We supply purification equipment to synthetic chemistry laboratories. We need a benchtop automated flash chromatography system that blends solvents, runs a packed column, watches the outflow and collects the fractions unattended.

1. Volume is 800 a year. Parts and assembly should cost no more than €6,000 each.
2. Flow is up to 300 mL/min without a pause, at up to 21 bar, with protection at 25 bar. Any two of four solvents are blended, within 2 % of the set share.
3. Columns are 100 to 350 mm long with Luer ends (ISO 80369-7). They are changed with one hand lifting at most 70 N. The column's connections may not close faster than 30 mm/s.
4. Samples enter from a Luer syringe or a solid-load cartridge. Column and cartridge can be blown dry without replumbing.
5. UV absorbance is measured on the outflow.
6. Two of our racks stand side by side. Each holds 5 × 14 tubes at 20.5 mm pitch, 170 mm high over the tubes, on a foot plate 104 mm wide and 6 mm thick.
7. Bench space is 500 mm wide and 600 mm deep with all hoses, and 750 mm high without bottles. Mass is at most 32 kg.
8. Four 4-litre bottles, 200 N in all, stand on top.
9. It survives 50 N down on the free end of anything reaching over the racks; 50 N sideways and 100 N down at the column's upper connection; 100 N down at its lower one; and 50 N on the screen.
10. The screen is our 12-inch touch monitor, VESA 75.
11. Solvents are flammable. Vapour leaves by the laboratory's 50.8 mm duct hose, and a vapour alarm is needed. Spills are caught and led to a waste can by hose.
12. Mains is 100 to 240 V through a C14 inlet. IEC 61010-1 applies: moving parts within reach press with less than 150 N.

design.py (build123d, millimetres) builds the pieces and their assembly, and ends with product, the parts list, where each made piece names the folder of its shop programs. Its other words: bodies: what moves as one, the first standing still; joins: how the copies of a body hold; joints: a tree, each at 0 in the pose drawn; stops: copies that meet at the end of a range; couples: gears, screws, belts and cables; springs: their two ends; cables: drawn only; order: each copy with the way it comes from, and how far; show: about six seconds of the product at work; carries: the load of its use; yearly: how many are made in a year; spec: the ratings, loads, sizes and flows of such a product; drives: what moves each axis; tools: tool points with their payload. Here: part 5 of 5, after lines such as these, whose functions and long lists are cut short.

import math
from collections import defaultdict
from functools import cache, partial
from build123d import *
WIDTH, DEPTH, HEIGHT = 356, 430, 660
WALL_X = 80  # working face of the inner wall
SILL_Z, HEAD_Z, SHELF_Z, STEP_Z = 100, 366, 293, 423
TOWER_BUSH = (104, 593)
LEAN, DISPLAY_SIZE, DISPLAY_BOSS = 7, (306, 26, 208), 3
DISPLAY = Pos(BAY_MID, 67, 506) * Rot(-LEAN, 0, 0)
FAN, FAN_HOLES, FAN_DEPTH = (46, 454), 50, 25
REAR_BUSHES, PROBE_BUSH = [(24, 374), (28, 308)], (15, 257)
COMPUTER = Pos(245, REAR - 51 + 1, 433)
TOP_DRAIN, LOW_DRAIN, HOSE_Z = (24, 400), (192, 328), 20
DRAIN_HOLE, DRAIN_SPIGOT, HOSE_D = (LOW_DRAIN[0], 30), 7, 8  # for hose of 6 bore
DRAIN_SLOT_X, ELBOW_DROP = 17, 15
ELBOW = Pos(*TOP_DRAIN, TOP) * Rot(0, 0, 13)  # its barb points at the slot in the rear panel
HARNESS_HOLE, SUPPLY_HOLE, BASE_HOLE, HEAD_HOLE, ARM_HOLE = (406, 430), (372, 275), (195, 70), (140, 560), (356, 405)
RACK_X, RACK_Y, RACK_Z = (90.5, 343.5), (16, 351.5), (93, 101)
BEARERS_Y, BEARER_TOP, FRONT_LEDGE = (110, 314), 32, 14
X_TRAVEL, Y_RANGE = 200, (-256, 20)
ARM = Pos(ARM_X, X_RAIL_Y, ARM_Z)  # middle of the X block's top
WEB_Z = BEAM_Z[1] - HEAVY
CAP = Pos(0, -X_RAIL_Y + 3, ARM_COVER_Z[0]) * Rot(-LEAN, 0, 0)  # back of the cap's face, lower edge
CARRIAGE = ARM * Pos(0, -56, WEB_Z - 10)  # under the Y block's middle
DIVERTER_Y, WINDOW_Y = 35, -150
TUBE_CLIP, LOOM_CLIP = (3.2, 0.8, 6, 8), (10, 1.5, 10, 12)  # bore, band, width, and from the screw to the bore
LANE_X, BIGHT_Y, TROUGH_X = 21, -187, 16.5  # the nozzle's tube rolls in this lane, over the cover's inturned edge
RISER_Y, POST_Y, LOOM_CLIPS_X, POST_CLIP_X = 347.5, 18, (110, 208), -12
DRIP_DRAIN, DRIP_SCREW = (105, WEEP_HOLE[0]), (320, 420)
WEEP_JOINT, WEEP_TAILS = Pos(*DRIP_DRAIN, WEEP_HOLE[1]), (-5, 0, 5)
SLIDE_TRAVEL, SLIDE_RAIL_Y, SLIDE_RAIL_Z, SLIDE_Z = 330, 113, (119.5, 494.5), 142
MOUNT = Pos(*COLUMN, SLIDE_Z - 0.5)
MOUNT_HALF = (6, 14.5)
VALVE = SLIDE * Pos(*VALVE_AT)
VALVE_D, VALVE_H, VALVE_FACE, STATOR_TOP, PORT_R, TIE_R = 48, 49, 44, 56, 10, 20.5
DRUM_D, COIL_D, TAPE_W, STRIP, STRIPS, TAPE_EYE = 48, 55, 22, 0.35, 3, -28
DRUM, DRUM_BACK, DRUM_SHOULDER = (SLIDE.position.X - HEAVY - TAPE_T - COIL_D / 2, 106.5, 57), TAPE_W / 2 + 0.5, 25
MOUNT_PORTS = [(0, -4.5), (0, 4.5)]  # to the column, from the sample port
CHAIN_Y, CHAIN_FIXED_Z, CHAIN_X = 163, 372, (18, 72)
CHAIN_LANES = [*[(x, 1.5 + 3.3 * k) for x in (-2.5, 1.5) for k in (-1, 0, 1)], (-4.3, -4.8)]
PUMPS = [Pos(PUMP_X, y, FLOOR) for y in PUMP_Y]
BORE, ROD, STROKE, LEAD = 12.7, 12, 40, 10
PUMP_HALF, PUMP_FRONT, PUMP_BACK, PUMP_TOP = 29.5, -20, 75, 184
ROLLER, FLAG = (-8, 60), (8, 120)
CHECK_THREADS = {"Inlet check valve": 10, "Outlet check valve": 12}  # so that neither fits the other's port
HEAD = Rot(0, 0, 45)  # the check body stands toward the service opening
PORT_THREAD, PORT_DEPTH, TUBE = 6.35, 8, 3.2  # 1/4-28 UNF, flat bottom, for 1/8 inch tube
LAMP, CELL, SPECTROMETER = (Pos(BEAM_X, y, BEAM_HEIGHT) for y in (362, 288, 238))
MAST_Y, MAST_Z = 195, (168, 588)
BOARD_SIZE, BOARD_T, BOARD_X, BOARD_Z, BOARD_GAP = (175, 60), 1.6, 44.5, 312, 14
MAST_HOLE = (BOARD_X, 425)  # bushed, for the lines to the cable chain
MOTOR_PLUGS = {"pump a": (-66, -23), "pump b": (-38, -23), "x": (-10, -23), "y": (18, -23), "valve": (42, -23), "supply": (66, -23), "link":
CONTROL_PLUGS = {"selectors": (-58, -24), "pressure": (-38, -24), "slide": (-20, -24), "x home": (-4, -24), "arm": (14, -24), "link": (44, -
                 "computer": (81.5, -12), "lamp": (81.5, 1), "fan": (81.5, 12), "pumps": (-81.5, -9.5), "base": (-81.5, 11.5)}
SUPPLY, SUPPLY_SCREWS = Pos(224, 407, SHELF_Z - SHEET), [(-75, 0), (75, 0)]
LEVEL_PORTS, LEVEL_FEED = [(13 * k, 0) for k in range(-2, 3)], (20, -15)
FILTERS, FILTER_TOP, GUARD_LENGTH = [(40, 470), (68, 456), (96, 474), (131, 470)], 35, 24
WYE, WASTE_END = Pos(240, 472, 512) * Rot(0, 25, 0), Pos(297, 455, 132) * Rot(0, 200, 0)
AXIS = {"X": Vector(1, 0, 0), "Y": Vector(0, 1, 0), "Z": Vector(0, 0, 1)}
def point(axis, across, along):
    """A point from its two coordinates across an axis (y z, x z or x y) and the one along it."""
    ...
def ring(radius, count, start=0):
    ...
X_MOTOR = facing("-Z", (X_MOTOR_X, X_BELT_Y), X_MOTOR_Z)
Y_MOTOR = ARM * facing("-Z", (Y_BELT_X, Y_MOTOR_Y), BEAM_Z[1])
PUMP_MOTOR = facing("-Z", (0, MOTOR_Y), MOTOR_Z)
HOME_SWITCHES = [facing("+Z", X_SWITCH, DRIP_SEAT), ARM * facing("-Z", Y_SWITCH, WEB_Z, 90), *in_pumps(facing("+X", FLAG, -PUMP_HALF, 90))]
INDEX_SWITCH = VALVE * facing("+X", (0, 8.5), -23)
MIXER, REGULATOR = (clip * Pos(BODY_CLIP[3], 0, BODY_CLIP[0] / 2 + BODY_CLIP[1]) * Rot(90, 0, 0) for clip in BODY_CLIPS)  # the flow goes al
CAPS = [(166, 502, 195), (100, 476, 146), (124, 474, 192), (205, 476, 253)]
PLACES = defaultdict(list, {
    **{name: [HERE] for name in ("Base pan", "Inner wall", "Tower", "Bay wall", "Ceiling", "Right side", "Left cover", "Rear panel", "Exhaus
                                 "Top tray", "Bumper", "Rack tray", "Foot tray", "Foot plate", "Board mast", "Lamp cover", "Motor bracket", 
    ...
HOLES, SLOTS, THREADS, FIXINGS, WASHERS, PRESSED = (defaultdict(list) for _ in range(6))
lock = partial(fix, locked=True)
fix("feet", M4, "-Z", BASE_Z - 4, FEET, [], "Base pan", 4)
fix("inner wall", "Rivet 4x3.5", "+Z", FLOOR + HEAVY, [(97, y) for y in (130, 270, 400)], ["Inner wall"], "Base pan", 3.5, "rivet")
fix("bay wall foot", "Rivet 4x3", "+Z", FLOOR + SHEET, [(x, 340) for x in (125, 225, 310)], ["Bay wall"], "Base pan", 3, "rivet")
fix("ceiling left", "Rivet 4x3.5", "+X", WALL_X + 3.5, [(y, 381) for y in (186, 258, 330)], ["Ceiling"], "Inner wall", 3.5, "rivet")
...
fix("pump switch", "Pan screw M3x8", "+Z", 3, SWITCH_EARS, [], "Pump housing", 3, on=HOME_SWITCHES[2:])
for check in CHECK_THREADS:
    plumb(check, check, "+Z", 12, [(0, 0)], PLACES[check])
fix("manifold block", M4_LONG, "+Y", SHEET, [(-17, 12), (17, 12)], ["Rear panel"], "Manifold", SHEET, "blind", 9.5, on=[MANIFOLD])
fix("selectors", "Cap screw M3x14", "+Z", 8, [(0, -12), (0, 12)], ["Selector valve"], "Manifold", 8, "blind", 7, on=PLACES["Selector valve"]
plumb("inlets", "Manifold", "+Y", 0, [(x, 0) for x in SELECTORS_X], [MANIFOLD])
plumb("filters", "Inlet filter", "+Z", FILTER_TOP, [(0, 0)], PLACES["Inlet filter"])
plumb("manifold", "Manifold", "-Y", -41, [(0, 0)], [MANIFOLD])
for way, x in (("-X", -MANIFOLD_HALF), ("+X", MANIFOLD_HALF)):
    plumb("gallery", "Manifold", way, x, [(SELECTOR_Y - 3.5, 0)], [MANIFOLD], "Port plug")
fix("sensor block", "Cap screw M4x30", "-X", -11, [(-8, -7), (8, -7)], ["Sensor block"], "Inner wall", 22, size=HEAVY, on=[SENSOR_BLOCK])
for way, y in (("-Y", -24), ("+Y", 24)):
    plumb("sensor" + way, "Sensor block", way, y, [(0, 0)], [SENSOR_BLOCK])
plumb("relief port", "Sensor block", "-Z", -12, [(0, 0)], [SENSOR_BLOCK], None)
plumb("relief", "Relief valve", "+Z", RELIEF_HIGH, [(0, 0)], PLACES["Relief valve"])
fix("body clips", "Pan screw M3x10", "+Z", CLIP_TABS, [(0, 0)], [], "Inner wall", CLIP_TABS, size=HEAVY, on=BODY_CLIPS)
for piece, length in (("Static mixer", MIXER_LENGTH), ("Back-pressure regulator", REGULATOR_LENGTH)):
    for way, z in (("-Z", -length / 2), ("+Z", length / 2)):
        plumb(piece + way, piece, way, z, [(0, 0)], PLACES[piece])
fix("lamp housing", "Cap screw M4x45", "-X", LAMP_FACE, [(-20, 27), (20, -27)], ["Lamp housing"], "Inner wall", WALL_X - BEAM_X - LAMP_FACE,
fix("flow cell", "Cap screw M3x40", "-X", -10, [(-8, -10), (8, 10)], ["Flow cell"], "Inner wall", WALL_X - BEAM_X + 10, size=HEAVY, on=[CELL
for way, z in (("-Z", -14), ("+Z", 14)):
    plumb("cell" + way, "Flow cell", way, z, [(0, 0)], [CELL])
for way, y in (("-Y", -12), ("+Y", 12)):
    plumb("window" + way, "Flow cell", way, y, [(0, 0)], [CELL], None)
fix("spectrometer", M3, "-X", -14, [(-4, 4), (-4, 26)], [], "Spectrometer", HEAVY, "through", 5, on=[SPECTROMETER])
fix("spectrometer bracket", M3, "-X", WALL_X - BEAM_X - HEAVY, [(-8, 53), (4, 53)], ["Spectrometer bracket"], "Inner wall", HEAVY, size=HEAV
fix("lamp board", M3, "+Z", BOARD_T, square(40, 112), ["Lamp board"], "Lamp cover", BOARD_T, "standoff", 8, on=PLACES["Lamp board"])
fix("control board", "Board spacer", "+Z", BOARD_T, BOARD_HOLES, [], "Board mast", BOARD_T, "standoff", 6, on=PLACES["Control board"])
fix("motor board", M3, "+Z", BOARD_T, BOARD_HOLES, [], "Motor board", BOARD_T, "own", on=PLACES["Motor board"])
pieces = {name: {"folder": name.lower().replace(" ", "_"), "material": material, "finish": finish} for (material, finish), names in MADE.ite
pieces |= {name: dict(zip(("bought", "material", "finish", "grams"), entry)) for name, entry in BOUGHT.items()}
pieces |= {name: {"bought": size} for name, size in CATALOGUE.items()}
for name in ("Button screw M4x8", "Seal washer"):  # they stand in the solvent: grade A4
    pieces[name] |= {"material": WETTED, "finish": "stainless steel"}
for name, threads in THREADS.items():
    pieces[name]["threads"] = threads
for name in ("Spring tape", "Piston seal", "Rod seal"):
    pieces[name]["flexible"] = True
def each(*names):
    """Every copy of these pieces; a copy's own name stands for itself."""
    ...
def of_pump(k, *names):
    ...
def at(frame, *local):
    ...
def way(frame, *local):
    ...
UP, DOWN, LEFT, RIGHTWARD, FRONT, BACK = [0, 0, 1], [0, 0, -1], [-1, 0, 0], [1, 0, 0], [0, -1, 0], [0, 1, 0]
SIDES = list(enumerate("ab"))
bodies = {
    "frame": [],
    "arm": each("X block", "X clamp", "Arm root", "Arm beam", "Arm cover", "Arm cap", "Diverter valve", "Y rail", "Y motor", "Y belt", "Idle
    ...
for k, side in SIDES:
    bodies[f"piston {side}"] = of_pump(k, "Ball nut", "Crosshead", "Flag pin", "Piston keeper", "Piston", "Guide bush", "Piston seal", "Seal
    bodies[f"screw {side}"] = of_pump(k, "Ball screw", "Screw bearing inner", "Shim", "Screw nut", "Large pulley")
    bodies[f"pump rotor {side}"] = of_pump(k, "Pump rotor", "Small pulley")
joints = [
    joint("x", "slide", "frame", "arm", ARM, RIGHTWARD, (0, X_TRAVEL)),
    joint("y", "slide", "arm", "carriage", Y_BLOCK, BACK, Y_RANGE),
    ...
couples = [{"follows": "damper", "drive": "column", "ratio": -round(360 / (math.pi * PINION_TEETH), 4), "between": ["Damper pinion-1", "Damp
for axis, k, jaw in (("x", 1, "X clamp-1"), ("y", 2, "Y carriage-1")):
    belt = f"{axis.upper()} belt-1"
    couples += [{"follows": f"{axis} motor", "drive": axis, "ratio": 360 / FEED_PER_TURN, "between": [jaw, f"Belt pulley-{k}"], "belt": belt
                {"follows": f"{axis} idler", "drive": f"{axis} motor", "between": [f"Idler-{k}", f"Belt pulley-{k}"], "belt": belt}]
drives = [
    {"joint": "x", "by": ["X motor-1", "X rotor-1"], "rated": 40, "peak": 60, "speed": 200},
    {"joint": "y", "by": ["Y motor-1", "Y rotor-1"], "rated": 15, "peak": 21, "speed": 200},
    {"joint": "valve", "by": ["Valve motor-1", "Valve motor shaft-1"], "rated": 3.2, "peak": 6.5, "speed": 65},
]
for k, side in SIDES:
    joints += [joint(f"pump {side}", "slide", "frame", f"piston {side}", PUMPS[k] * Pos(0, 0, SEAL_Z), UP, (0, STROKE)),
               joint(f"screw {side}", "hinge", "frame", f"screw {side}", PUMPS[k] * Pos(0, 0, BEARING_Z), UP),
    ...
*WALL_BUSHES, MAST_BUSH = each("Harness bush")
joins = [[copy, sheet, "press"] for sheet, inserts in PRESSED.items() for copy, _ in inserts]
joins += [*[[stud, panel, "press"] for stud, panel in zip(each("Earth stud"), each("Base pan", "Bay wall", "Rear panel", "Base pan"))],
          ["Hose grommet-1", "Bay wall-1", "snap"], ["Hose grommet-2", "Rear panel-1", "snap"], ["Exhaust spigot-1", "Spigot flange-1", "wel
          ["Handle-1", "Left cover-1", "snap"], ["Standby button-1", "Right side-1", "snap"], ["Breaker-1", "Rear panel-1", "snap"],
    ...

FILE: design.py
for k, side in SIDES:
    joins += [[*of_pump(k, "Flag pin", "Crosshead"), "press"], [*of_pump(k, "Rod seal", "Cylinder plate"), "press"], [*of_pump(k, "Link tube", "Cylinder"), "weld"], [*of_pump(k, "Link tube", "Check body"), "weld"]]


# ---------------------------------------------------------------- the product: order of assembly


def put(names, source=None, travel=40, **more):
    copies = [copy for name in names.split(", ") for copy in ([name] if name[0] == "@" else each(name))] if isinstance(names, str) else names
    return [{"put": copies, **({"from": source, "travel": travel} if source else {}), **more}]


def along_axes(copies, travel):
    """One step for each direction that these fasteners come from."""
    ways = defaultdict(list)
    for name, place in copies:
        ways[tuple(way(place, 0, 0, math.copysign(1, travel(name)))), abs(travel(name))].append(name)
    return [{"put": names, "from": list(source), "travel": far} for (source, far), names in ways.items()]


def length_of(copy):
    size = copy.rsplit("-", 1)[0].rpartition("x")[2]
    return float(size) if size[0].isdigit() else 9


def fasten(labels, k=None, clear=1):
    rows = [(name, index) for label in labels.split(", ") for name, index in FIXINGS if name == label and k in (None, index)]
    return [step for row in rows for step in along_axes(WASHERS[row], lambda _: 2) + along_axes(FIXINGS[row], lambda copy: length_of(copy) + clear)]


def fasten_rail(label, guide, shift):
    """A rail's screws; the block is run aside for those under it."""
    covered = [row for row in FIXINGS[label, 0] if (row[1].position - PLACES[guide][0].position).length < 30]
    free, travel = [row for row in FIXINGS[label, 0] if row not in covered], lambda copy: length_of(copy) + 6
    return along_axes(free, travel) + [step | {"aside": {f"{guide}-1": shift}} for step in along_axes(covered, travel)]


def group(name, *steps):
    return [{"group": name, "steps": [step for some in steps for step in some]}]


def sheet(copy):
    """A sheet, then its clinch nuts and standoffs."""
    return put(copy) + along_axes(PRESSED[each(copy)[0]], lambda name: 3 if "nut" in name else -length_of(name) - 1)


def fit(name, steps, source=None, travel=40, **more):
    """Builds a group aside and puts it in."""
    return group(name, *steps) + put("@" + name, source, travel, **more)


def pump(k):
    side = SIDES[k][1]
    one = lambda *names: of_pump(k, *names)
    bearings = [[f"Screw bearing {part}-{2 * k + i}" for part in ("outer", "inner")] for i in (1, 2)]
    crosshead = [put(one("Crosshead")), put(one("Flag pin"), LEFT, 8)]
    drive = [put(one("Bearing plate")), put(bearings[0], UP, 16), put(bearings[1], UP, 9), put(one("Bearing retainer"), UP, 5), fasten("retainer", k),
             fit(f"screw {side}", [put(one("Ball screw", "Ball nut")), fit(f"crosshead {side}", crosshead, UP, 70), fasten("ball nut", k)], UP, 45),
             put(one("Shim"), DOWN, 24), put(one("Screw nut"), DOWN, 24), put(one("Large pulley"), DOWN, 20), fasten("large pulley", k),
             put(one("Pump motor", "Pump rotor", "Pump encoder"), UP, 30), fasten("pump motor", k), put(one("Small pulley"), DOWN, 20), fasten("small pulley", k, 30), put(one("Pump belt"), in_place="wound")]
    plate = [put(one("Cylinder plate")), put(one("Rod seal"), DOWN, 6), put(f"Weep nipple-{k + 2}", BACK, 6)]
    head = [put([f"@welded head {side}"]), put(one("Cylinder nut"), DOWN, 20),
            *[fit(f"{check} {side}", [put(one(check)), put(f"{seal}-{k + 1}", stub, 10)], mouth, 9) + fasten(check, k) for check, seal, mouth, stub in zip(CHECK_THREADS, ("O-ring", "Outlet O-ring"), (DOWN, UP), (UP, DOWN))]]
    return [sheet(f"Pump housing-{k + 1}"), put(f"Optical switch-{k + 3}", RIGHTWARD, 10), fasten("pump switch", k),
            fit(f"pump drive {side}", drive, DOWN, 130), fasten("bearing dowels-X, bearing plate-X, roller", k),
            put(one("Piston"), UP, 10), put(one("Piston keeper"), BACK, 20), fasten("keeper", k), fit(f"cylinder plate {side}", plate, UP, 30), fasten("cylinder dowels-X, cylinder plate-X", k),
            put(one("Guide bush"), UP, 12), put(one("Piston seal"), UP, 6), put(one("Seal washer"), UP, 2), fasten("seal", k), fit(f"pump head {side}", head, UP, 30),
            put(one("Pump side"), RIGHTWARD, 10), fasten("bearing dowels+X, cylinder dowels+X, bearing plate+X, cylinder plate+X", k)]

valve = [put("Valve body"), put("Weep nipple-1", BACK, 6), put("Stator pin", UP, 5), *[put(disc, UP, 27) for disc in each("Disc spring")], put("Valve bearing outer, Valve bearing inner", UP, 24),
         fit("valve shaft", [put("Valve shaft"), put("Rotor pin", UP, 4), put("Shaft O-ring", UP, 7)], UP, 48), put("Index disc", DOWN, 12), fasten("index disc"),
         put("Valve rotor", UP, 11), fit("valve stator", [put("Valve stator"), put("Stator O-ring", DOWN, 5)], UP, 7)]
strips = [put("Spring coil"), *[put(strip, RIGHTWARD, 3) for strip in each("Spring tape")]]
spring = [sheet("Spring bracket"), put("Drum washer", FRONT, 3), fit("spring drum", [put("Spring drum"), fit("spring strips", strips, BACK, 25)], FRONT, 10), put(FIXINGS["drum", 0][0][:1], FRONT, 36)]
slide = [fit("slide carriage", [sheet("Slide carriage"), put("Chain end", BACK, 10), fasten("chain end"), put("Damper", LEFT, 4), fasten("damper"), put("Damper pinion", RIGHTWARD, 12)], LEFT, 80), fasten("carriage"),
         put("Valve motor, Valve motor shaft, Valve motor key", path=[[0, 0, -24], [-60, 0, 0]]), fasten("valve motor"),
         fit("spring", spring, path=[[0, 0, 8], [-80, 0, 0]]), fasten("spring bracket, tape"),
         fit("valve", valve, UP, 20), fasten("valve, valve ports"), put("Air check valve", UP, 9), fasten("air check"), put("Optical switch-5", LEFT, 14), fasten("index switch")]
former = [put("Drop former"), put("Drop nozzle", DOWN, 4), fasten("former port")]
arm = [sheet("Arm beam"), put("Y rail, Y block", DOWN, 20), fasten("y rail, y stops"), put("Optical switch-2", DOWN, 20), fasten("y switch"), put("Tube clip-3", DOWN, 20), fasten("lead clip"),
       put("Y motor, Y rotor", UP, 26), fasten("y motor"), put("Belt pulley-2", DOWN, 20), fasten("pulleys", 1), put("Idler-2, Idler sleeve-2", DOWN, 20), fasten("y idler"),
       put("Diverter valve", UP, 10), fasten("diverter"), fit("carriage", [sheet("Y carriage")], DOWN, 30), fasten("y carriage", clear=30),
       fit("drop former", former, path=[[0, 0, 12], [0, -40, 0]]), fasten("drop former"), put("Y belt", in_place="wound"), put("Belt shim-3, Belt shim-4", RIGHTWARD, 3), put("Y clamp", path=[[3, 0, 0], [0, 25, 0], [0, 0, -40]]), fasten("y clamp"),
       put("Tube clip-1", UP, 5), fasten("beam clip"), put("Tube clip-2", RIGHTWARD, 5), fasten("carriage clip"),
       put("Arm cover", FRONT, 345), fasten("arm cover"), put("Arm cap", way(CAP, 0, -1, 0), 10), fasten("arm cap")]
collector = [put("X bar"), put("X rail, X block", UP, 10), fasten_rail("x rail", "X block", [100, 0, 0]), fasten("x stops"), put("Arm root", UP, 15), fasten("arm root"), fit("arm", arm, UP, 30),
             fasten("beam dowels, beam right"), fit("loom post", [sheet("Loom post"), put("Loom clip-3", BACK, 5), fasten("post clip")], LEFT, 30), fasten("beam left")]
manifold = [put("Manifold"), put("Selector valve", UP, 10), fasten("selectors, gallery, manifold")]
rear = [sheet("Rear panel"), put("Earth stud-3", BACK, 13), put("Earth lug-3", FRONT, 12), put("Earth washer-3", FRONT, 12), put("Earth nut-3", FRONT, 12),
        put("Grommet-1, Grommet-2, Hose grommet-2", BACK, 5), put("Breaker, Breaker rocker", BACK, 40), put("Mains inlet", FRONT, 6), fasten("inlet"), put("Fan", BACK, 5), put("Fan guard", BACK, 5), fasten("fan"),
        fit("manifold", manifold, FRONT, 10), fasten("manifold block, inlets"), fit("option blank", [sheet("Option blank")], FRONT, 10), fasten("option blank"), fit("post 2", [put("Bonding bolt-2"), put("Lock washer M6-2", BACK, 21)], FRONT, 22), put("Bonding nut-2", BACK, 22)]
exhaust = [put("Exhaust panel"), put("Spigot flange", BACK, 5), put("Exhaust spigot", BACK, 5), sheet("Exhaust panel")[1:], put("Hose clip", BACK, 5), fasten("clips")]
top = [put("Top tray"), put("USB socket", DOWN, 15), fasten("usb"), fit("top pan", [sheet("Top pan")], DOWN, 10), fasten("top tray"), put("Drain elbow", DOWN, 10), put("Hose clamp-1", way(ELBOW, 0, 1, 0), 15)]

# "wound": a belt is laid round its pulleys, and the motor is drawn back in its slots to tension it
order = [step for some in (
    *[group(f"welded head {side}", put(of_pump(k, "Cylinder")), *[put(of_pump(k, name), way(HEAD, 0, 1, 0), 8) for name in ("Link tube", "Check body")]) for k, side in SIDES],
    sheet("Base pan"), put("Earth stud-1, Earth stud-4", DOWN, 13), put("Foot", DOWN, 5), fasten("feet"),
    *[put(f"Earth lug-{n}", UP, 12) for n in (1, 4, 5, 6)], put("Earth washer-1, Earth washer-4", UP, 12), put("Earth nut-1, Earth nut-4", UP, 12),
    fit("inner wall", [sheet("Inner wall"), put(WALL_BUSHES, LEFT, 6)], UP, 20), fasten("inner wall"),
    put("Slide rail, Slide block", LEFT, 20), fasten_rail("slide rail", "Slide block", [0, 0, 100]), fasten("slide stops"), put("Damper rack", LEFT, 20), fasten("damper rack"), put("Chain anchor", LEFT, 20), fasten("chain anchor"),
    *slide,
    fit("tower", [sheet("Tower"), put("Grommet-3", LEFT, 5), put("Grommet-4", BACK, 5)], FRONT, 90), fasten("tower foot, tower front"),
    fit("mount", [put("Mount block"), put("Port washer-1", UP, 9), put("Port washer-2", DOWN, 9), put("Luer port", UP, 9), put("Luer spike", DOWN, 9), fasten("mount port"),
                  put("Luer plug", UP, 7, turn={"at": at(MOUNT, 0, 0, 0), "axis": UP, "angle": 90})], LEFT, 10), fasten("mount"),
    fit("bay wall", [sheet("Bay wall"), put("Earth stud-2", FRONT, 13), put("Earth lug-2", BACK, 12), put("Earth washer-2", BACK, 12), put("Earth nut-2", BACK, 12), put("Hose grommet-1", BACK, 5),
                     put("Power supply", DOWN, 10), fasten("supply")], UP, 620), fasten("bay wall foot, bay wall"),
    put("Drip tray", path=[[0, 0, 26], [300, 0, 0]]), fasten("drip tray"), put("Optical switch-1", UP, 5), fasten("x switch"), put("Hose clamp-3", path=[[0, 0, -130], [20, 0, 0], [0, 60, 0]]), put("Drain tee", BACK, 70), put("Weep joint", path=[[12, 0, 0], [0, 50, 0]]),
    fit("collector", collector, path=[[0, 0, 14], [300, 0, 0]]), fasten("x bar dowels, x bar end, x bar"), put("Idler-1, Idler sleeve-1", UP, 5), fasten("x idler"),
    fit("x drive", [put("Motor bracket"), put("X motor, X rotor", UP, 26), fasten("x motor"), put("Belt pulley-1", DOWN, 20), fasten("pulleys", 0)], LEFT, 80), fasten("motor bracket"),
    put("X belt", in_place="wound"), put("Belt shim-1, Belt shim-2", BACK, 3), put("X clamp", path=[[0, 3, 0], [50, 0, 0], [0, 0, 60]]), fasten("x clamp"),
    put("Bumper", FRONT, 20), fasten("bumper"), put("Air pump", UP, 20), fasten("air pump"), put("Level sensor board", UP, 20), fasten("level board"), put("Tee-3", UP, 50), put("Tray bearer", UP, 20), fasten("bearers"),
    fit("ceiling", [sheet("Ceiling"), put("Speaker", UP, 5), fasten("speaker"), put("Loom clip-1, Loom clip-2", BACK, 5), fasten("loom clips")], RIGHTWARD, 280), fasten("ceiling left"),
    fit("right side", [sheet("Right side"), put("Standby button", RIGHTWARD, 20)], RIGHTWARD, 130), fasten("right side, ceiling right, option earth"),
    fit("rack tray", [put("Rack tray"), put("Rack rail", UP, 5), put("RFID reader", DOWN, 5), fasten("readers"), put("Hose clamp-2", DOWN, 12)], UP, 30),
    fit("foot", [sheet("Foot plate"), put("Lower fitting", DOWN, 10), put("Fitting nut", UP, 8), fasten("lower fitting"), put("Foot tray", DOWN, 22)], FRONT, 80), fasten("foot tray"),
    put("Head front", way(DISPLAY, 0, -1, 0), 70), fasten("head right, head left"), put("Display case, Display glass, Display gasket", way(DISPLAY, 0, -1, 0), 10), fasten("display"),
    put("Vapour sensor", LEFT, 20), fasten("vapour sensor"),
    fit("sensors", [put("Sensor block"), *[fit(f"transducer {n}", [put(f"Transducer-{n}"), put(f"O-ring-{n + 2}", DOWN, 10)], UP, 9) for n in (1, 2)],
                    put("Transducer plug", UP, 7), fasten("sensor-Y, sensor+Y"), put("Relief valve", DOWN, 9), fasten("relief")], LEFT, 80), fasten("sensor block"),
    *[fit(unit.lower(), [put(unit), put(f"Body clip-{k + 1}", way(place, 0, 0, 1), 45), fasten(f"{unit}-Z, {unit}+Z")], LEFT, 85) + fasten("body clips", k)
      for k, (unit, place) in enumerate((("Static mixer", MIXER), ("Back-pressure regulator", REGULATOR)))],
    *[fit(f"pump {side}", pump(k), path=[[0, 0, 8], [-85, 0, 0]]) + fasten("pump", k) for k, side in SIDES],
    fit("boards", [sheet("Board mast"), put(MAST_BUSH, FRONT, 6), put("Control board", BACK, 5), fasten("control board"), put("Motor board", BACK, 5), fasten("motor board")], LEFT, 85), fasten("mast"),
    fit("lamp housing", [put("Lamp housing"), put("Lamp window", FRONT, 6)], LEFT, 85), fasten("lamp housing"), put("Lamp, Lamp cap", LEFT, 40), fasten("lamp"),
    fit("flow cell", [put("Flow cell"), *[put(f"Rod O-ring-{n}", mouth, 11) + fit(f"window {n}", [put(f"Cell window-{n}"), put(f"Window nut-{n}", tip, 17)], mouth, 13) for n, mouth, tip in ((1, FRONT, BACK), (2, BACK, FRONT))],
                      fasten("cell-Z, cell+Z")], LEFT, 85), fasten("flow cell"),
    fit("spectrometer", [put("Spectrometer, Spectrometer board"), put("Spectrometer bracket", LEFT, 50), fasten("spectrometer")], LEFT, 85), fasten("spectrometer bracket"),
    fit("lamp supply", [sheet("Lamp cover"), put("Lamp supply", UP, 5), fasten("lamp supply"), put("Lamp board", DOWN, 5), fasten("lamp board")], LEFT, 85), fasten("lamp cover"),
    put("Tee-1, Tee-2, Tee-4", LEFT, 50),
    fit("rear panel", rear, BACK, 60), fasten("rear left, rear right, rear post, rear foot"), fit("post 1", [put("Bonding bolt-1"), put("Lock washer M6-1", BACK, 21)], FRONT, 22), put("Bonding nut-1", BACK, 22),
    fit("exhaust panel", exhaust, BACK, 10), fasten("exhaust left, exhaust right, exhaust post"), put("Lower cover", BACK, 10), fasten("lower cover, lower cover foot"),
    fit("computer", [sheet("Computer drawer"), put("Computer board, Computer ports, Video socket, Computer sink", FRONT, 12), fasten("computer")], BACK, 120), fasten("drawer"),
    fit("top", top, UP, 40), fasten("pan right"),
    fit("left cover", [put("Left cover"), put("Handle", LEFT, 16)], LEFT, 30), fasten("cover top, cover front, cover rear"),
    put("Bottle cap", BACK, 30), put("Inlet filter", BACK, 30), fasten("filters"), put("Drain wye, Waste nut, Kink guard", BACK, 30),
) for step in some]


# ---------------------------------------------------------------- the product: wires and tubes


def on(body, *corners):
    return [(*corner[:3], body) for corner in corners]


def out(frame, start, way, reach):
    """The first two corners of a lead that leaves a terminal that way."""
    return [tuple(at(frame, *p)) for p in (start, Vector(start) + AXIS[way[1]] * int(way[0] + "1") * reach)]


def into(*terminal):
    return out(*terminal)[::-1]


def across(axis, hole, span, shift=(0, 0)):
    """Two corners on a straight way through a hole."""
    return [tuple(point(axis, (hole[0] + shift[0], hole[1] + shift[1]), end)) for end in span]


def nut(label, k=0, row=0, reach=21):
    return FIXINGS[label, row][k][1], (0, 0, 0), "+Z", reach


def weep_nipple(k):
    return PLACES["Weep nipple"][k], (0, 0, 4), "+Z", 16


def weep_tail(k):
    return WEEP_JOINT, (-6, 0, WEEP_TAILS[k]), "-X", 36


def motor_plug(name):
    return PLACES["Motor board"][0], (*MOTOR_PLUGS[name], BOARD_T), "+Z", 20


def control_plug(name, pin=0):
    x, y = CONTROL_PLUGS[name]
    sideways = abs(x) < BOARD_SIZE[0] / 2 - 10
    return PLACES["Control board"][0], (x + 4 * pin * sideways, y + 4 * pin * (not sideways), BOARD_T + 2.5), "-Y" if sideways else "+X" if x > 0 else "-X", y + 38 if sideways else 18


def pins(name, count, *numbers):
    """These pins of a control board's plug that has so many; JST PH."""
    frame, (x, y, z), way, _ = control_plug(name)
    row = {"-Y": (2, 0), "+X": (0, 2), "-X": (0, -2)}[way]
    return [at(frame, x + row[0] * step, y + row[1] * step, z) for number in numbers for step in [number - (count + 1) / 2]]


def motor_pins(name, count, pitch=2.5):
    """JST XH, or VH at 3.96."""
    frame, (x, y, z), *_ = motor_plug(name)
    return [at(frame, x + pitch * (k - (count - 1) / 2), y, z) for k in range(count)]


def bight(body, start, end, heading):
    """A half circle that leaves start along heading and comes back to end; a rolling one is drawn where it lies at rest."""
    chord, ahead = Vector(end) - Vector(start), Vector(heading)
    return [(*start, body, heading), (*(Vector(start) + (chord + ahead * chord.length) / 2), body, list(chord.normalized())), (*end, body, list(-ahead))]


def chain(lane):
    """Down the cable chain's standing run, round its bight of radius 27, and up into its end on the slide."""
    x, shift = CHAIN_LANES[lane]
    fixed, moving, y, low = CHAIN_X[1] + x, CHAIN_X[0] - x, CHAIN_Y + shift, SLIDE_Z - 44
    return [(fixed, y, CHAIN_FIXED_Z + 38), (fixed, y, CHAIN_FIXED_Z - 100, "frame", DOWN), *bight("column slide", (fixed, y, low), (moving, y, low), DOWN), (moving, y, SLIDE_Z + 10, "column slide")]


def past_mast(*shift):
    """Forward through the bush in the board mast."""
    return across("Y", MAST_HOLE, (MAST_Y + 13, MAST_Y - 15), shift)


def backward(corners):
    return [(*corner[:4], [-v for v in corner[4]]) if len(corner) > 4 else corner for corner in corners[::-1]]


def in_clip(place, size, along=0, shift=(0, 0)):
    """A point in a P-clip's bore."""
    return at(place, size[3] + shift[0], along, size[0] / 2 + size[1] + shift[1])


def arm_loop(lane):
    """Through the inner wall and the two clips behind the ceiling, then in a rolling bight of radius 21 to the clip on the arm's post. The five lines are spiral-wrapped as one, 165 long from clip to clip."""
    (u, v), (first, second, moving) = ring(3, 5)[lane], PLACES["Loom clip"]
    (_, y, z), (_, back, _) = in_clip(first, LOOM_CLIP, shift=(u, v)), in_clip(moving, LOOM_CLIP, shift=(u, -v))
    x, turn = moving.position.X, LOOM_CLIPS_X[1] + 5
    return [(WALL_X - 14, y, z), *bight("frame", (turn, y, z), (turn, back, z), RIGHTWARD), (x + 5, back, z, "arm", LEFT), (x - 21, back, z, "arm")]


def tail(frame, angle):
    """The last two points of a hose that is pushed over that tail of a wye."""
    leg = frame * Rot(0, angle, 0)
    return [(*at(leg, 0, 0, z), "frame", way(leg, 0, 0, -1)) for z in (24, 8)]


def coil(strands, start, end):
    """Points of the coil behind the machine, from angle to angle; a strand of the clips for each turn."""
    points = []
    for angle in range(start, end + 1, 45):
        (spread, y), a = [*ring(7, 8), (-2, 0), (2, 0)][strands[(angle + 90) // 360]], math.radians(angle)
        radius = COIL_R + spread * (1 if angle % 360 in (45, 135) else 1.8) + {0: -18, 270: 4, 315: -14}.get(angle % 360, 0)
        points.append((COIL[0] + radius * math.cos(a), DEPTH + 12.5 + y, COIL[1] + radius * math.sin(a)))
    return points


def cable(d, finish, *corners, hanging=()):
    """Straight runs with rounded corners; a corner may name its body, and with a heading it is passed as it stands. Then a free curve through hanging."""
    spots, through = [Vector(corner[:3]) for corner in (*corners, *hanging)], []
    for k, corner in enumerate((*corners, *hanging)):
        here, body = spots[k], corner[3] if len(corner) > 3 else "frame"
        before, after = here - spots[max(k - 1, 0)], spots[min(k + 1, len(spots) - 1)] - here
        if len(corner) > 4 or k == 0 or k >= len(corners) - (not hanging):
            through.append((body, here, Vector(corner[4]) if len(corner) > 4 else before + after))
            continue
        cut = min(3.3 * d * math.tan(math.radians(before.get_angle(after)) / 2), before.length * (0.95 if k == 1 else 0.49), after.length * (0.95 if k == len(spots) - 2 else 0.49))
        through += [(body, here, after)] if cut < 0.3 else [(body, here - before.normalized() * cut, before), (body, here + after.normalized() * cut, after)]
    return {"d": d, "finish": finish, "through": [[body, [round(v, 2) for v in spot], [round(v, 3) for v in heading.normalized()]] for body, spot, heading in through]}


def cores(d, finishes, *corners, first=(), last=()):
    """A bundle of single wires, d across, that fan out to their pins at both ends."""
    count, through = len(finishes), cable(d, None, *corners)["through"]
    wire = d / (1 + 1 / math.sin(math.pi / count))
    wires, before = [{"d": round(wire, 1), "finish": finish, "through": []} for finish in finishes], Vector(through[0][2])
    side = AXIS["Z" if abs(before.Y) > 0.5 else "Y"]
    for k, (body, spot, heading) in enumerate(through):
        ahead = Vector(heading)
        side, before = (side - (before + ahead) * side.dot(ahead) / max(1 + before.dot(ahead), 0.01)).normalized(), ahead
        for one, (u, v) in zip(wires, ring((d - wire) / 2 + (k in (0, len(through) - 1)), count)):
            one["through"].append([body, [round(c, 2) for c in Vector(spot) + side * u + ahead.cross(side) * v], heading])
    for end, spots in ((0, first), (-1, last)):
        for one, spot in zip(wires, spots):
            one["through"][end][1] = spot
    return wires


LIVE, NEUTRAL, BONDING, RED, SIGNAL, GREEN, LINE, HOSE = (f"{colour} plastic" for colour in ("#7a4a21", "#2456b0", "#7fb539", "#c0281e", "#d8d8d2", "#1f7a3a", "#1c1c1c", "#e9e7dc"))
DC, SWITCHED, PHASES = (RED, LINE), (RED, LINE, SIGNAL), (RED, NEUTRAL, GREEN, LINE)
COIL, COIL_R = (215, 295), 124.5
INLET_AT, BREAKER_AT = PLACES["Mains inlet"][0], PLACES["Breaker"][0]
INLET_LUG, WALL_LUG, REAR_LUG, *BASE_LUGS = ((lug, (17, 0, 2), "+X", 12) for lug in PLACES["Earth lug"])
LAMP_SUPPLY, LAMP_BOARD, DIVERTER, LEVELS, BLOWER = (PLACES[name][0] for name in ("Lamp supply", "Lamp board", "Diverter valve", "Level sensor board", "Air pump"))
OUTLET_JOINT, WASTE_JOINT, AIR_JOINT, INLET_JOINT = PLACES["Tee"]
DRAIN_JOINT, (BEAM_CLIP, _, LEAD_CLIP) = PLACES["Drain tee"][0], PLACES["Tube clip"]
UNDER_WEB = (LANE_X - 1.5, WINDOW_Y - 12, WEB_Z - 3.5)  # the nozzle's tube leaves the beam's window here, clear of its edges
WASTE_PORT, PUMP_PORT, COLUMN_PORT, SAMPLE_PORT, CARTRIDGE_PORT, AIR_PORT = range(6)

# Rails
#   mains, 100 to 240 V, 2 A: inlet, two-pole breaker (it cuts everything; the product has no other stop), supply; earth to a stud of its own in the base; a second stud there bonds the supply, the bay wall and the rear panel
#   24 V, 8.3 A, from the supply: motor board 4 A, and through it the control board 1.3 A; lamp supply 1.7 A; computer 0.85 A; display 0.65 A, looped on from the computer's supply plug
#   lamp, from its supply through the igniter board, on three leads: heater 2.5 V 4 A for the preheat, anode 80 V 0.3 A, and their common cathode
#   5 V, 0.5 A, from the control board's converter: encoders, optical switches, transducers, level, vapour and RFID modules
# Drivers and inputs
#   motor board: pump motors (2 A) on plugs "pump a" and "pump b", X motor (1.2 A) on "x", Y motor (0.8 A) on "y", valve motor (1.3 A) on "valve"
#   control board: pump encoders and switches on "pumps", X switch on "x home", Y switch and diverter on "arm", index switch on "slide", selector valves on "selectors",
#   transducers on "pressure", fan on "fan", lamp on "lamp", air pump and the modules in the base on "base", computer and standby button on "computer"
#   computer: display, speaker, front USB socket, spectrometer. No driven axis has a brake.
# Tubes are of conductive PFA: 3.175 x 1.6 from the pumps to the column and the cartridge (3.8 MPa in the wall at the relief valve's 25 bar), 3.175 x 2.4 for suction, waste and air.
# They and the drain hoses (8 x 6, on barbs or clamped) are drawn solid, as cables, and stowed as for delivery
# The air pump also feeds the level sensors' orifices; their five dip tubes (1.6 x 1) go to the four bottles and the waste can.
cables = [
    # Mains and earth
    cable(2.4, LIVE, *out(INLET_AT, (-2, -7, -24), "-Z", 10), *into(BREAKER_AT, (-6, 10, -38), "-Z", 10)),
    cable(2.4, NEUTRAL, *out(INLET_AT, (-2, 7, -24), "-Z", 10), *into(BREAKER_AT, (6, 10, -38), "-Z", 10)),
    cable(2.4, LIVE, *out(BREAKER_AT, (-6, -10, -38), "-Z", 10), *into(SUPPLY, (100, 0, -98), "-Y", 24)),
    cable(2.4, NEUTRAL, *out(BREAKER_AT, (6, -10, -38), "-Z", 10), *into(SUPPLY, (100, 0, -88), "-Y", 24)),
    cable(2.4, BONDING, *out(INLET_AT, (2, 0, -24), "-Z", 10), *into(*INLET_LUG)),
    cable(2.4, BONDING, *out(*WALL_LUG), *into(*BASE_LUGS[0])),
    cable(2.4, BONDING, *out(SUPPLY, (100, 0, -78), "-Y", 24), (334, 390, 110), *into(*BASE_LUGS[1])),
    cable(2.4, BONDING, *out(*REAR_LUG), *into(*BASE_LUGS[2])),
    # 24 V
    *cores(4.5, DC, *out(SUPPLY, (100, 0, -22), "-Y", 32), *across("X", SUPPLY_HOLE, (104, 64), (0, 4)), *into(*motor_plug("supply")), last=motor_pins("supply", 2, 3.96)),
    *cores(3.5, DC, *out(SUPPLY, (100, 0, -36), "-Y", 30), *across("X", SUPPLY_HOLE, (100, 66), (4.5, 0)), (71, 365, 313), (72, 391, 415), *into(LAMP_SUPPLY, (10, 88, 14), "+Y", 14)),
    *cores(3.5, DC, *out(SUPPLY, (100, 0, -50), "-Y", 30), *across("X", SUPPLY_HOLE, (100, 66), (-4.5, 0)), (66, 342, 343), *across("X", HARNESS_HOLE, (64, 98), (0, 4)), *into(COMPUTER, (-54, -44, 10.6), "+Z", 14)),
    *cores(3, DC, *out(*motor_plug("control")), (19, 240, 388), *into(*control_plug("supply")), first=motor_pins("control", 2), last=[at(PLACES["Control board"][0], CONTROL_PLUGS["supply"][0] + x, CONTROL_PLUGS["supply"][1], BOARD_T + 2.5) for x in (-1.25, 1.25)]),
    # Motors
    *cores(3.5, PHASES, *out(*motor_plug("pump a")), (9, 250, 234), (9, 300, 194), *into(PUMPS[0] * PUMP_MOTOR, (-21, -19, -51), "-Z", 30), first=motor_pins("pump a", 4)),
    *cores(3.5, PHASES, *out(*motor_plug("pump b")), (4.5, 250, 264), (10, 392, 184), *into(PUMPS[1] * PUMP_MOTOR, (-21, -19, -51), "-Z", 30), first=motor_pins("pump b", 4)),
    *cores(3.5, PHASES, *out(*motor_plug("x")), (23, 341, 345), *into(X_MOTOR, (0, 21.15, -36), "+Y", 14), first=motor_pins("x", 4)),
    *cores(3, PHASES, *out(*motor_plug("y")), (47, 296, 390), *arm_loop(0), *on("arm", at(ARM, -33, -16, 78), *into(Y_MOTOR, (0, 10, -34), "-Z", 12)), first=motor_pins("y", 4)),
    *cores(3, DC, *out(*motor_plug("valve")), (35, 225, 421), *past_mast(-4.5, 0), *chain(0), *on("column slide", (50, 169, 131)), *on("column slide", *into(PLACES["Valve motor"][0], (0, 15, -66), "+Y", 11)), first=motor_pins("valve", 2)),
    # Switches, encoders and sensors
    cable(3.5, SIGNAL, *out(*motor_plug("link")), (7, 233, 360), *into(*control_plug("link"))),
    cable(2.5, SIGNAL, *out(*control_plug("pumps", -1.5)), (9, 222, 203), (9, 298, 160), *into(PUMPS[0] * PUMP_MOTOR, (0, -22, -61), "-Z", 20)),
    cable(2.5, SIGNAL, *out(*control_plug("pumps", -0.5)), (8, 226, 211), (4, 300, 202), (4, 384, 158), *into(PUMPS[1] * PUMP_MOTOR, (0, -22, -61), "-Z", 20)),
    *cores(2, SWITCHED, *out(*control_plug("pumps", 1.25)), (12, 228, 206), (11.5, 293, 172), *into(PUMPS[0], (-PUMP_HALF + 4, FLAG[0] + 6.7, FLAG[1]), "+Y", 26), first=pins("pumps", 8, 1, 2, 3)),
    *cores(2, SWITCHED, *out(*control_plug("pumps", 0.5)), (6, 230, 207), (4, 300, 186), (11, 391, 158), *into(PUMPS[1], (-PUMP_HALF + 4, FLAG[0] + 6.7, FLAG[1]), "+Y", 26), first=pins("pumps", 8, 1, 2, 4)),
    *cores(2, SWITCHED, *out(*control_plug("x home")), *across("X", SUPPLY_HOLE, (68, 89), (0, -5)), (89, 419, 280), (89, 419, 305), (112, 419, 305), tuple(at(HOME_SWITCHES[0], -12.7, 0, 1.5)), first=pins("x home", 3, 1, 2, 3)),
    *cores(2, SWITCHED, *out(*control_plug("arm", 0.5)), (12, 221, 362), *arm_loop(1), *on("arm", *[at(ARM, *p) for p in ((-33, -19, 72), (7, -19, 60), (7, -16, 33), (7, WINDOW_Y + 14, 33), (16.5, WINDOW_Y + 6, 33), (16.5, WINDOW_Y - 2, 24))],
           *[in_clip(LEAD_CLIP, TUBE_CLIP, along) for along in (-15, 50)], at(HOME_SWITCHES[1], -12.7, 0, 1.5)), first=pins("arm", 5, 3, 4, 5), last=[at(HOME_SWITCHES[1], -12.7, y, 1.5) for y in (1.3, -1.3, 0)]),
    *cores(2, SWITCHED, *out(*control_plug("slide")), (5, 206, 394), *past_mast(-2, 4), *chain(6), *on("column slide", (8, 150, 160)), *on("column slide", *into(INDEX_SWITCH, (0, 0, 0), "-Z", 8)), first=pins("slide", 3, 1, 2, 3)),
    *[cable(3, SIGNAL, *out(*control_plug("pressure", k - 0.5)), (8, 228 + 4 * k, 276 + 4 * k), (24, 240 + 4 * k, 352 + 4 * k), (69, 290 + 6 * k, 352 + 8 * k), *into(plug, (0, 0, 80), "+Z", 25 + 8 * k)) for k, plug in enumerate(PLACES["Transducer plug"])],

    cable(2.5, SIGNAL, *out(*control_plug("base", -1.5)), *into(PLACES["Vapour sensor"][0], (0, -8, 7.6), "+Z", 10)),
    cable(2.5, SIGNAL, *out(*control_plug("base", -0.5)), *across("X", BASE_HOLE, (66, 102), (-4, 4)), (222, 196, 58), *into(LEVELS, (-5, -20, 8.6), "+Z", 12)),
    cable(2, SIGNAL, *out(LEVELS, (0, -20, 8.6), "+Z", 20), (226, 156, 70), *into(PLACES["RFID reader"][0], (0, 15, 7.6), "+Z", 9)),
    cable(2, SIGNAL, *out(LEVELS, (5, -20, 8.6), "+Z", 20), *into(PLACES["RFID reader"][1], (0, 15, 7.6), "+Z", 9)),
    *cores(2, DC, *out(*control_plug("computer", 0.5)), (65, 229, 412), (66, 225, 232), *across("X", BASE_HOLE, (66, 102), (4, 4)), *across("Y", (220, 56), (BEARERS_Y[0] + 15, BEARERS_Y[0] - 15)), (300, 69, 68), *into(PLACES["Standby button"][0], (0, 0, -18), "-Z", 10), first=pins("computer", 4, 4, 1)),
    # Valves, fan and air pump
    *[wire for k, valve in enumerate(PLACES["Selector valve"]) for wire in cores(2, DC, *out(*control_plug("selectors", k - 1.5)), (6.5, 226, 268 + 3 * k), (6.5, 310, 286 + 3 * k), (valve.position.X, 380 - 4 * k, 299), *into(valve, (0, -4, 60), "+Z", 9), first=pins("selectors", 6, 1 + k // 2, 3 + k))],
    *cores(2, DC, *out(*control_plug("arm", -0.5)), (60, 330, 392), *arm_loop(2), *on("arm", at(DIVERTER, -30, 2, 52), *into(DIVERTER, (0, 0, 42), "+Z", 8)), first=pins("arm", 5, 1, 2)),
    *cores(2, DC, *out(*control_plug("fan")), (47, 371, 421), *across("Y", FAN, (414, DEPTH), (3.5, -22)), first=pins("fan", 2, 1, 2)),
    *cores(2.5, DC, *out(*control_plug("base", 1.25)), (70, 206, 123), *across("X", BASE_HOLE, (66, 102), (-4, -4)), (127, 226, 52), *into(BLOWER, (0, 38, 20), "+Y", 10), first=pins("base", 7, 1, 2)),
    # Detector and computer
    cable(2.5, SIGNAL, *out(*control_plug("lamp")), (39, 210, 434), *into(LAMP_BOARD, (-14, 40, 10.6), "+Z", 10)),
    *cores(4, SWITCHED, *out(LAMP_SUPPLY, (-10, 88, 14), "+Y", 14), (43, 403, 524), *into(LAMP_BOARD, (0, -30, 15.6), "+Z", 11)),
    *cores(4, SWITCHED, *out(LAMP_BOARD, (0, 10, 11.6), "+Z", 13), (7, 347, 480), *into(PLACES["Lamp cap"][0], (0, 0, 18), "+Z", 12)),
    cable(3.5, LINE, *out(SPECTROMETER, (-8, -25, -30), "-Z", 13), (67, 368, 415), *across("X", HARNESS_HOLE, (64, 98), (-4.5, 0)), (110, 395, 454), *into(COMPUTER, (-44, -44, 10.6), "+Z", 14)),
    cable(2.5, SIGNAL, *out(*control_plug("computer")), (49, 377, 409), *across("X", HARNESS_HOLE, (66, 96), (4.5, 0)), *into(COMPUTER, (-34, -44, 10.6), "+Z", 12)),
    cable(5, LINE, *out(COMPUTER, (14, -44, 10.6), "+Z", 20), *into(DISPLAY, (5, DISPLAY_BOSS, 0), "+Y", 22)),
    *cores(3.5, DC, *out(COMPUTER, (-58, -44, 10.6), "+Z", 14), (205, 192, 466), *into(DISPLAY, (-5, DISPLAY_BOSS, 0), "+Y", 18)),
    *cores(2, DC, *out(COMPUTER, (-24, -44, 10.6), "+Z", 10), *into(PLACES["Speaker"][0], (0, 0, 18), "+Z", 10)),
    cable(3, LINE, *out(COMPUTER, (20, -44, 10.6), "+Z", 24), *into(PLACES["USB socket"][0], (0, 33, -BOARD_T / 2), "+Y", 14)),
    # Solvents: filter, coil, selector valve, tee, pumps, tee, transducers, mixer, injection valve, column, flow cell, back-pressure regulator, diverter, drop former
    *[cable(TUBE, LINE, *out(*nut("inlets", k, reach=y - DEPTH)), hanging=[(x - 36, y, z), (x - 15, y, z, "frame", RIGHTWARD), (x + 15, y, z, "frame", RIGHTWARD), (x + 70, 456, z - 12), *coil((2 * k, 2 * k + 1), 0 if z > 220 else -45, 540),
                                                                             (foot[0], 444, 150), (*foot, 60, "frame", DOWN), (*foot, FILTER_TOP, "frame", DOWN)]) for k, ((x, y, z), foot) in enumerate(zip(CAPS, FILTERS))],
    cable(TUBE, HOSE, *out(*nut("manifold")), (62, 350, 211), *into(INLET_JOINT, (0, 0, -14), "-Z", 28)),
    *[cable(TUBE, HOSE, tuple(at(INLET_JOINT, 0, y, 0)), *into(*nut("Inlet check valve", row=k, reach=19))) for k, y in enumerate((-14, 14))],
    cable(TUBE, LINE, *out(*nut("Outlet check valve")), *into(OUTLET_JOINT, (0, -14, 0), "-Y", 19)),
    cable(TUBE, LINE, *out(*nut("Outlet check valve", row=1)), *into(OUTLET_JOINT, (0, 14, 0), "+Y", 19)),
    cable(TUBE, LINE, *out(OUTLET_JOINT, (0, 0, -14), "-Z", 19), (69, 358, 292), *into(*nut("sensor+Y", reach=25))),
    cable(TUBE, LINE, *out(*nut("sensor-Y", reach=27)), *into(*nut("Static mixer-Z"))),
    cable(TUBE, LINE, *out(*nut("Static mixer+Z")), (68, 230, 413), *past_mast(3.5, -2.5), *chain(2), *on("column slide", (8, 150, 245)), *on("column slide", *into(*nut("valve ports", PUMP_PORT)))),
    *[cable(TUBE, LINE, *on("column slide", *out(*nut("valve ports", port)), (15 + 4 * k, 103 - 7 * k, 246), (7 + 2 * k, 105 - 11 * k, 164 + 2 * k), at(MOUNT, 2.5, 68 - 5 * k, z), at(MOUNT, 2.5, 44, z), *into(*nut("mount port", k, reach=11))))
      for k, (port, (_, z)) in enumerate(zip((COLUMN_PORT, SAMPLE_PORT), MOUNT_PORTS))],
    cable(TUBE, LINE, *out(*nut("lower fitting", reach=48)), (15, 108, 24), (14, 132, 36), (4, 164, 107), (4, 200, 180), (4, 236, 226), (4, 286, 232), (40, 288, 290), (50, 284, 360), *into(*nut("cell-Z"))),
    cable(TUBE, LINE, *out(*nut("cell+Z")), (32, 268, 497), (34, 256, 418), *into(*nut("Back-pressure regulator-Z", reach=26))),
    cable(TUBE, LINE, *out(*nut("Back-pressure regulator+Z", reach=20)), (44, 332, 402), (44, 352, 402), *arm_loop(3), *on("arm", *into(DIVERTER, (-12, 0, 8), "-X", 18))),
    # From the clip on the beam to the clip on the carriage the nozzle's tube is 250 long, and rolls in a bight of radius 19 between the beam's web and the cover's trough
    cable(TUBE, LINE, *on("arm", *out(DIVERTER, (12, -4.5, 8), "+X", 14), *[at(ARM, *p) for p in ((24.5, -8, 34), (LANE_X, -22, 32.2))], in_clip(BEAM_CLIP, TUBE_CLIP, 20)), (*in_clip(BEAM_CLIP, TUBE_CLIP, -8), "arm", FRONT),
          (*at(ARM, *UNDER_WEB), "arm", FRONT), *bight("arm", at(ARM, UNDER_WEB[0], BIGHT_Y, UNDER_WEB[2]), at(ARM, LANE_X, BIGHT_Y, -13), FRONT),
          (*at(CARRIAGE, LANE_X, -6, -31), "carriage", BACK), *on("carriage", at(CARRIAGE, LANE_X, 17, -31), *into(*nut("former port", reach=31)))),
    # Waste, relief, air, the solid load cartridge's line and the dip tubes
    cable(TUBE, LINE, *on("arm", *out(DIVERTER, (12, 4.5, 8), "+X", 15), at(DIVERTER, 27, 15, 30), at(DIVERTER, -30, 15, 36)), *backward(arm_loop(4)), (44, 322, 392), *into(WASTE_JOINT, (0, -14, 0), "-Y", 19)),
    cable(TUBE, LINE, *out(*nut("relief")), (48, 307, 160), (48, 307, 296), *into(WASTE_JOINT, (0, 0, -14), "-Z", 22)),
    cable(TUBE, LINE, tuple(at(WASTE_JOINT, 0, 14, 0)), *across("Y", REAR_BUSHES[0], (414, 448)),
          hanging=[(60, 462, 385), (172, 456, 413), (256, 468, 394), (305, 460, 330), (317, 455, 248), (310, 455, 176), *[(*at(WASTE_END, 0, 0, -z), "frame", way(WASTE_END, 0, 0, 1)) for z in (10, -12)]]),
    cable(TUBE, HOSE, tuple(at(BLOWER, 25, -30, 40)), tuple(at(AIR_JOINT, 0, 14, 0))),
    cable(TUBE, HOSE, *out(AIR_JOINT, (0, -14, 0), "-Y", 19), *into(LEVELS, (*LEVEL_FEED, 13.6), "+Z", 22)),
    cable(TUBE, HOSE, *out(AIR_JOINT, (0, 0, -14), "-Z", 27), *across("X", BASE_HOLE, (102, 66), (4, -4)), (74, 175, 173), (74, 189, 398), *chain(3), *on("column slide", (19, 150, 266)), *on("column slide", *into(*nut("air check")))),
    cable(TUBE, LINE, *on("column slide", *out(*nut("valve ports", WASTE_PORT))), *on("column slide", (7, 165, 237)), *backward([*past_mast(-1, -4), *chain(4)]), (25, 363, 314), *across("Y", REAR_BUSHES[1], (414, 446)), hanging=[(8, 470, 300), (30, 470, 350), (80, 452, 372), *coil((8,), -45, 135)[::-1]]),
    cable(TUBE, LINE, *on("column slide", *out(*nut("valve ports", CARTRIDGE_PORT))), *on("column slide", (62, 114, 249), (62, 150, 249), (30, 160, 240), (8, 165, 162)), *backward(chain(5)), (74, 167, 495), (72, 135, 540), (71, 115, 594), *across("X", TOWER_BUSH, (16, -18)),
          hanging=[(x, TOWER_BUSH[0] + 0.5 * k, z) for k, (x, z) in enumerate(((-24, 548), (-50, 527), (-56, 505), (-45, 483), (-26, 474), (-18, 492), (-34, 507), (-54, 513), (-68, 497), (-62, 470), (-36, 448), (-14, 442)))]),
    *[cable(1.6, LINE, *out(LEVELS, (*port, 13.6), "+Z", 14 + 2 * k), (194, 184 + u, 74 + v), *across("X", BASE_HOLE, (104, 64), (u, v)), (6 + u, 214, 140 + v), (5 + u, 341, 258 + v), *[(5.7, y, 255 + 1.7 * k) for y in (385, 413)], *across("Y", PROBE_BUSH, (422, 446), (u, v)),
            hanging=[(x + v, y + u, z + v) for x, y, z in [(30, 466, 236), (110, 452, 214), *coil((9, 9), -90, 180)]]) for k, (port, (u, v)) in enumerate(zip(LEVEL_PORTS, ring(1.5, 5)))],
    # What weeps past the valve's rotor or a piston's seal stays in closed tubes, and goes out with the drain hoses; the valve's leak pushes itself up the chain, with 20 mbar at most
    cable(TUBE, HOSE, *on("column slide", *out(*weep_nipple(0)), (24, 168, 186)), *backward(chain(1)), (58, 184, 404), (30, 186, 164), (11, 206, 161), (11, 290, 156), (10, 400, 150), *into(*weep_tail(2))),
    cable(TUBE, HOSE, *out(*weep_nipple(1)), (6, 310, 148), (6, 399, 143), *into(*weep_tail(1))),
    cable(TUBE, HOSE, *out(*weep_nipple(2)), (42, 412, 150), (46, 408, 134), *into(*weep_tail(0))),
    # Drain hoses of the three trays; the top tray's hangs in a bight of radius 32, so that it doesn't kink
    cable(HOSE_D, HOSE, *out(ELBOW, (0, 7, -ELBOW_DROP), "+Y", 26), hanging=[(17, 459, 574), (22, 462, 530), (32, 465, 470), (43, 460, 348), (42, 467, 311), (9, 462, 256), (27, 490, 223), (64, 508, 247), (83, 473, 301), (149, 474, 390), (198, 471, 474), *tail(WYE, 220)]),
    cable(HOSE_D, HOSE, (*LOW_DRAIN, RACK_Z[0] - 3), (*LOW_DRAIN, DRAIN_HOLE[1]), tuple(at(DRAIN_JOINT * Rot(0, 270, 0), 0, 0, 8))),
    cable(HOSE_D, HOSE, (*DRIP_DRAIN, SHELF_Z - 3), tuple(at(WEEP_JOINT, 0, 0, 11))),
    cable(HOSE_D, HOSE, tuple(at(WEEP_JOINT, 0, 0, -11)), (*DRIP_DRAIN, 90), (DRIP_DRAIN[0], DRAIN_JOINT.position.Y, DRAIN_HOLE[1]), tuple(at(DRAIN_JOINT, 0, 0, 8))),
    cable(HOSE_D, HOSE, *out(DRAIN_JOINT * Rot(0, 90, 0), (0, 0, 8), "+Z", 14), (LOW_DRAIN[0], 428, HOSE_Z), (LOW_DRAIN[0], 446, HOSE_Z),
          hanging=[(160, 492, 8), (60, 498, 30), (2, 490, 125), (14, 498, 215), (90, 484, 310), (170, 482, 400), (236, 474, 450), *tail(WYE, 140)]),
]

PRESSURE, RELIEF, AIR = 21, 25, 1.5  # bar: 300 psi in use, the relief valve's setting, and the air that purges the column through the back-pressure regulator
VALVE_MOUTHS = [at(VALVE, *p, STATOR_TOP - 6) for p in ring(PORT_R, 6, 60)]
product = {
    "name": "Automated flash chromatography system",
    "yearly": 800,
    "pieces": pieces, "bodies": bodies, "joins": joins, "joints": joints, "couples": couples, "drives": drives, "order": order, "cables": cables,
    "stops": [{"joint": "column", "at": end, "between": ["Slide block-1", buffer]} for end, (buffer, _) in zip((0, SLIDE_TRAVEL), FIXINGS["slide stops", 0])],
    "springs": [{"copy": copy, "from": ["frame", at(strip, 0, 0, 0)], "to": ["column slide", at(strip, 0, 0, SLIDE_Z + TAPE_EYE - DRUM[2])]} for copy, strip in zip(each("Spring tape"), PLACES["Spring tape"])],
    "tools": [{"on": "Drop nozzle-1", "at": at(PLACES["Drop nozzle"][0], 0, 0, -11.5), "payload_kg": 0.05}],
    "carries": [{"on": ["Top tray-1"], "newtons": 200}, {"on": ["Rack tray-1"], "newtons": 60}],
    "show": [
        {"move": {"column": 130, "valve": 60}, "seconds": 1.2}, {"move": {"pump a": STROKE, "x": 20, "y": -150, "column": 105}, "seconds": 1},
        {"move": {"valve": 0, "pump a": 0, "pump b": STROKE, "y": -240, "column": 80}, "seconds": 1}, {"move": {"pump a": STROKE, "pump b": 0, "x": 110, "y": -120, "column": 55}, "seconds": 1},
        {"move": {"pump a": 0, "pump b": STROKE, "x": X_TRAVEL, "y": -240, "column": 30}, "seconds": 1}, {"move": {"pump b": 0, "x": 0, "y": 0, "column": 0}, "seconds": 1.3},
    ],
    "spec": {
        "grams": 27700, "size": [None, None, HEIGHT], "volts": 230, "watts": 200,
        "mates": [["Head front-1", "VESA 75"], ["Sensor block-1", "G1/8"]],
        "loads": [*[{"on": copy, "newtons": force, "way": push} for copy, force, push in (("Arm cap-1", 50, DOWN), ("Mount block-1", 50, LEFT), ("Mount block-1", 100, DOWN), ("Lower fitting-1", 100, DOWN), ("Display case-1", 50, BACK))],
                  *[{"in": copy, "bar": RELIEF} for copy in each("Cylinder", "Check body", "Sensor block", "Mount block")]],
        "work": [*[{"drive": f"pump {side}", "by": "motor", "out": f"pump {side}", "travel": STROKE, "newtons": round(PRESSURE / 10 * math.pi * BORE**2 / 4), "rated": 500} for _, side in SIDES],
                 {"drive": "valve", "by": "motor", "out": "valve", "travel": 300, "newtons": 1500, "rated": 3200}],
        "flows": [*[{"of": medium, "bar": bar, "in": VALVE_MOUTHS[source], "out": VALVE_MOUTHS[sink], "open": {"valve": angle}, "shut": {"valve": shut}, "bore": 0.8} for medium, bar, source, sink, angle, shut in (
                      ("solvent", PRESSURE, PUMP_PORT, COLUMN_PORT, 0, 180), ("solvent", PRESSURE, PUMP_PORT, CARTRIDGE_PORT, 60, 0), ("solvent", PRESSURE, SAMPLE_PORT, COLUMN_PORT, 60, 0),
                      ("air", AIR, AIR_PORT, COLUMN_PORT, 120, 0), ("air", AIR, AIR_PORT, CARTRIDGE_PORT, 180, 0), ("air", AIR, SAMPLE_PORT, WASTE_PORT, 180, 60), ("solvent", PRESSURE, PUMP_PORT, WASTE_PORT, 300, 0))],
                  *[{"of": "solvent", "bar": PRESSURE, "in": at(MOUNT, 0, 10, z), "out": at(MOUNT, 0, 0, math.copysign(MOUNT_HALF[1] + 1, z)), "bore": 1.2} for _, z in MOUNT_PORTS]],
    },
}
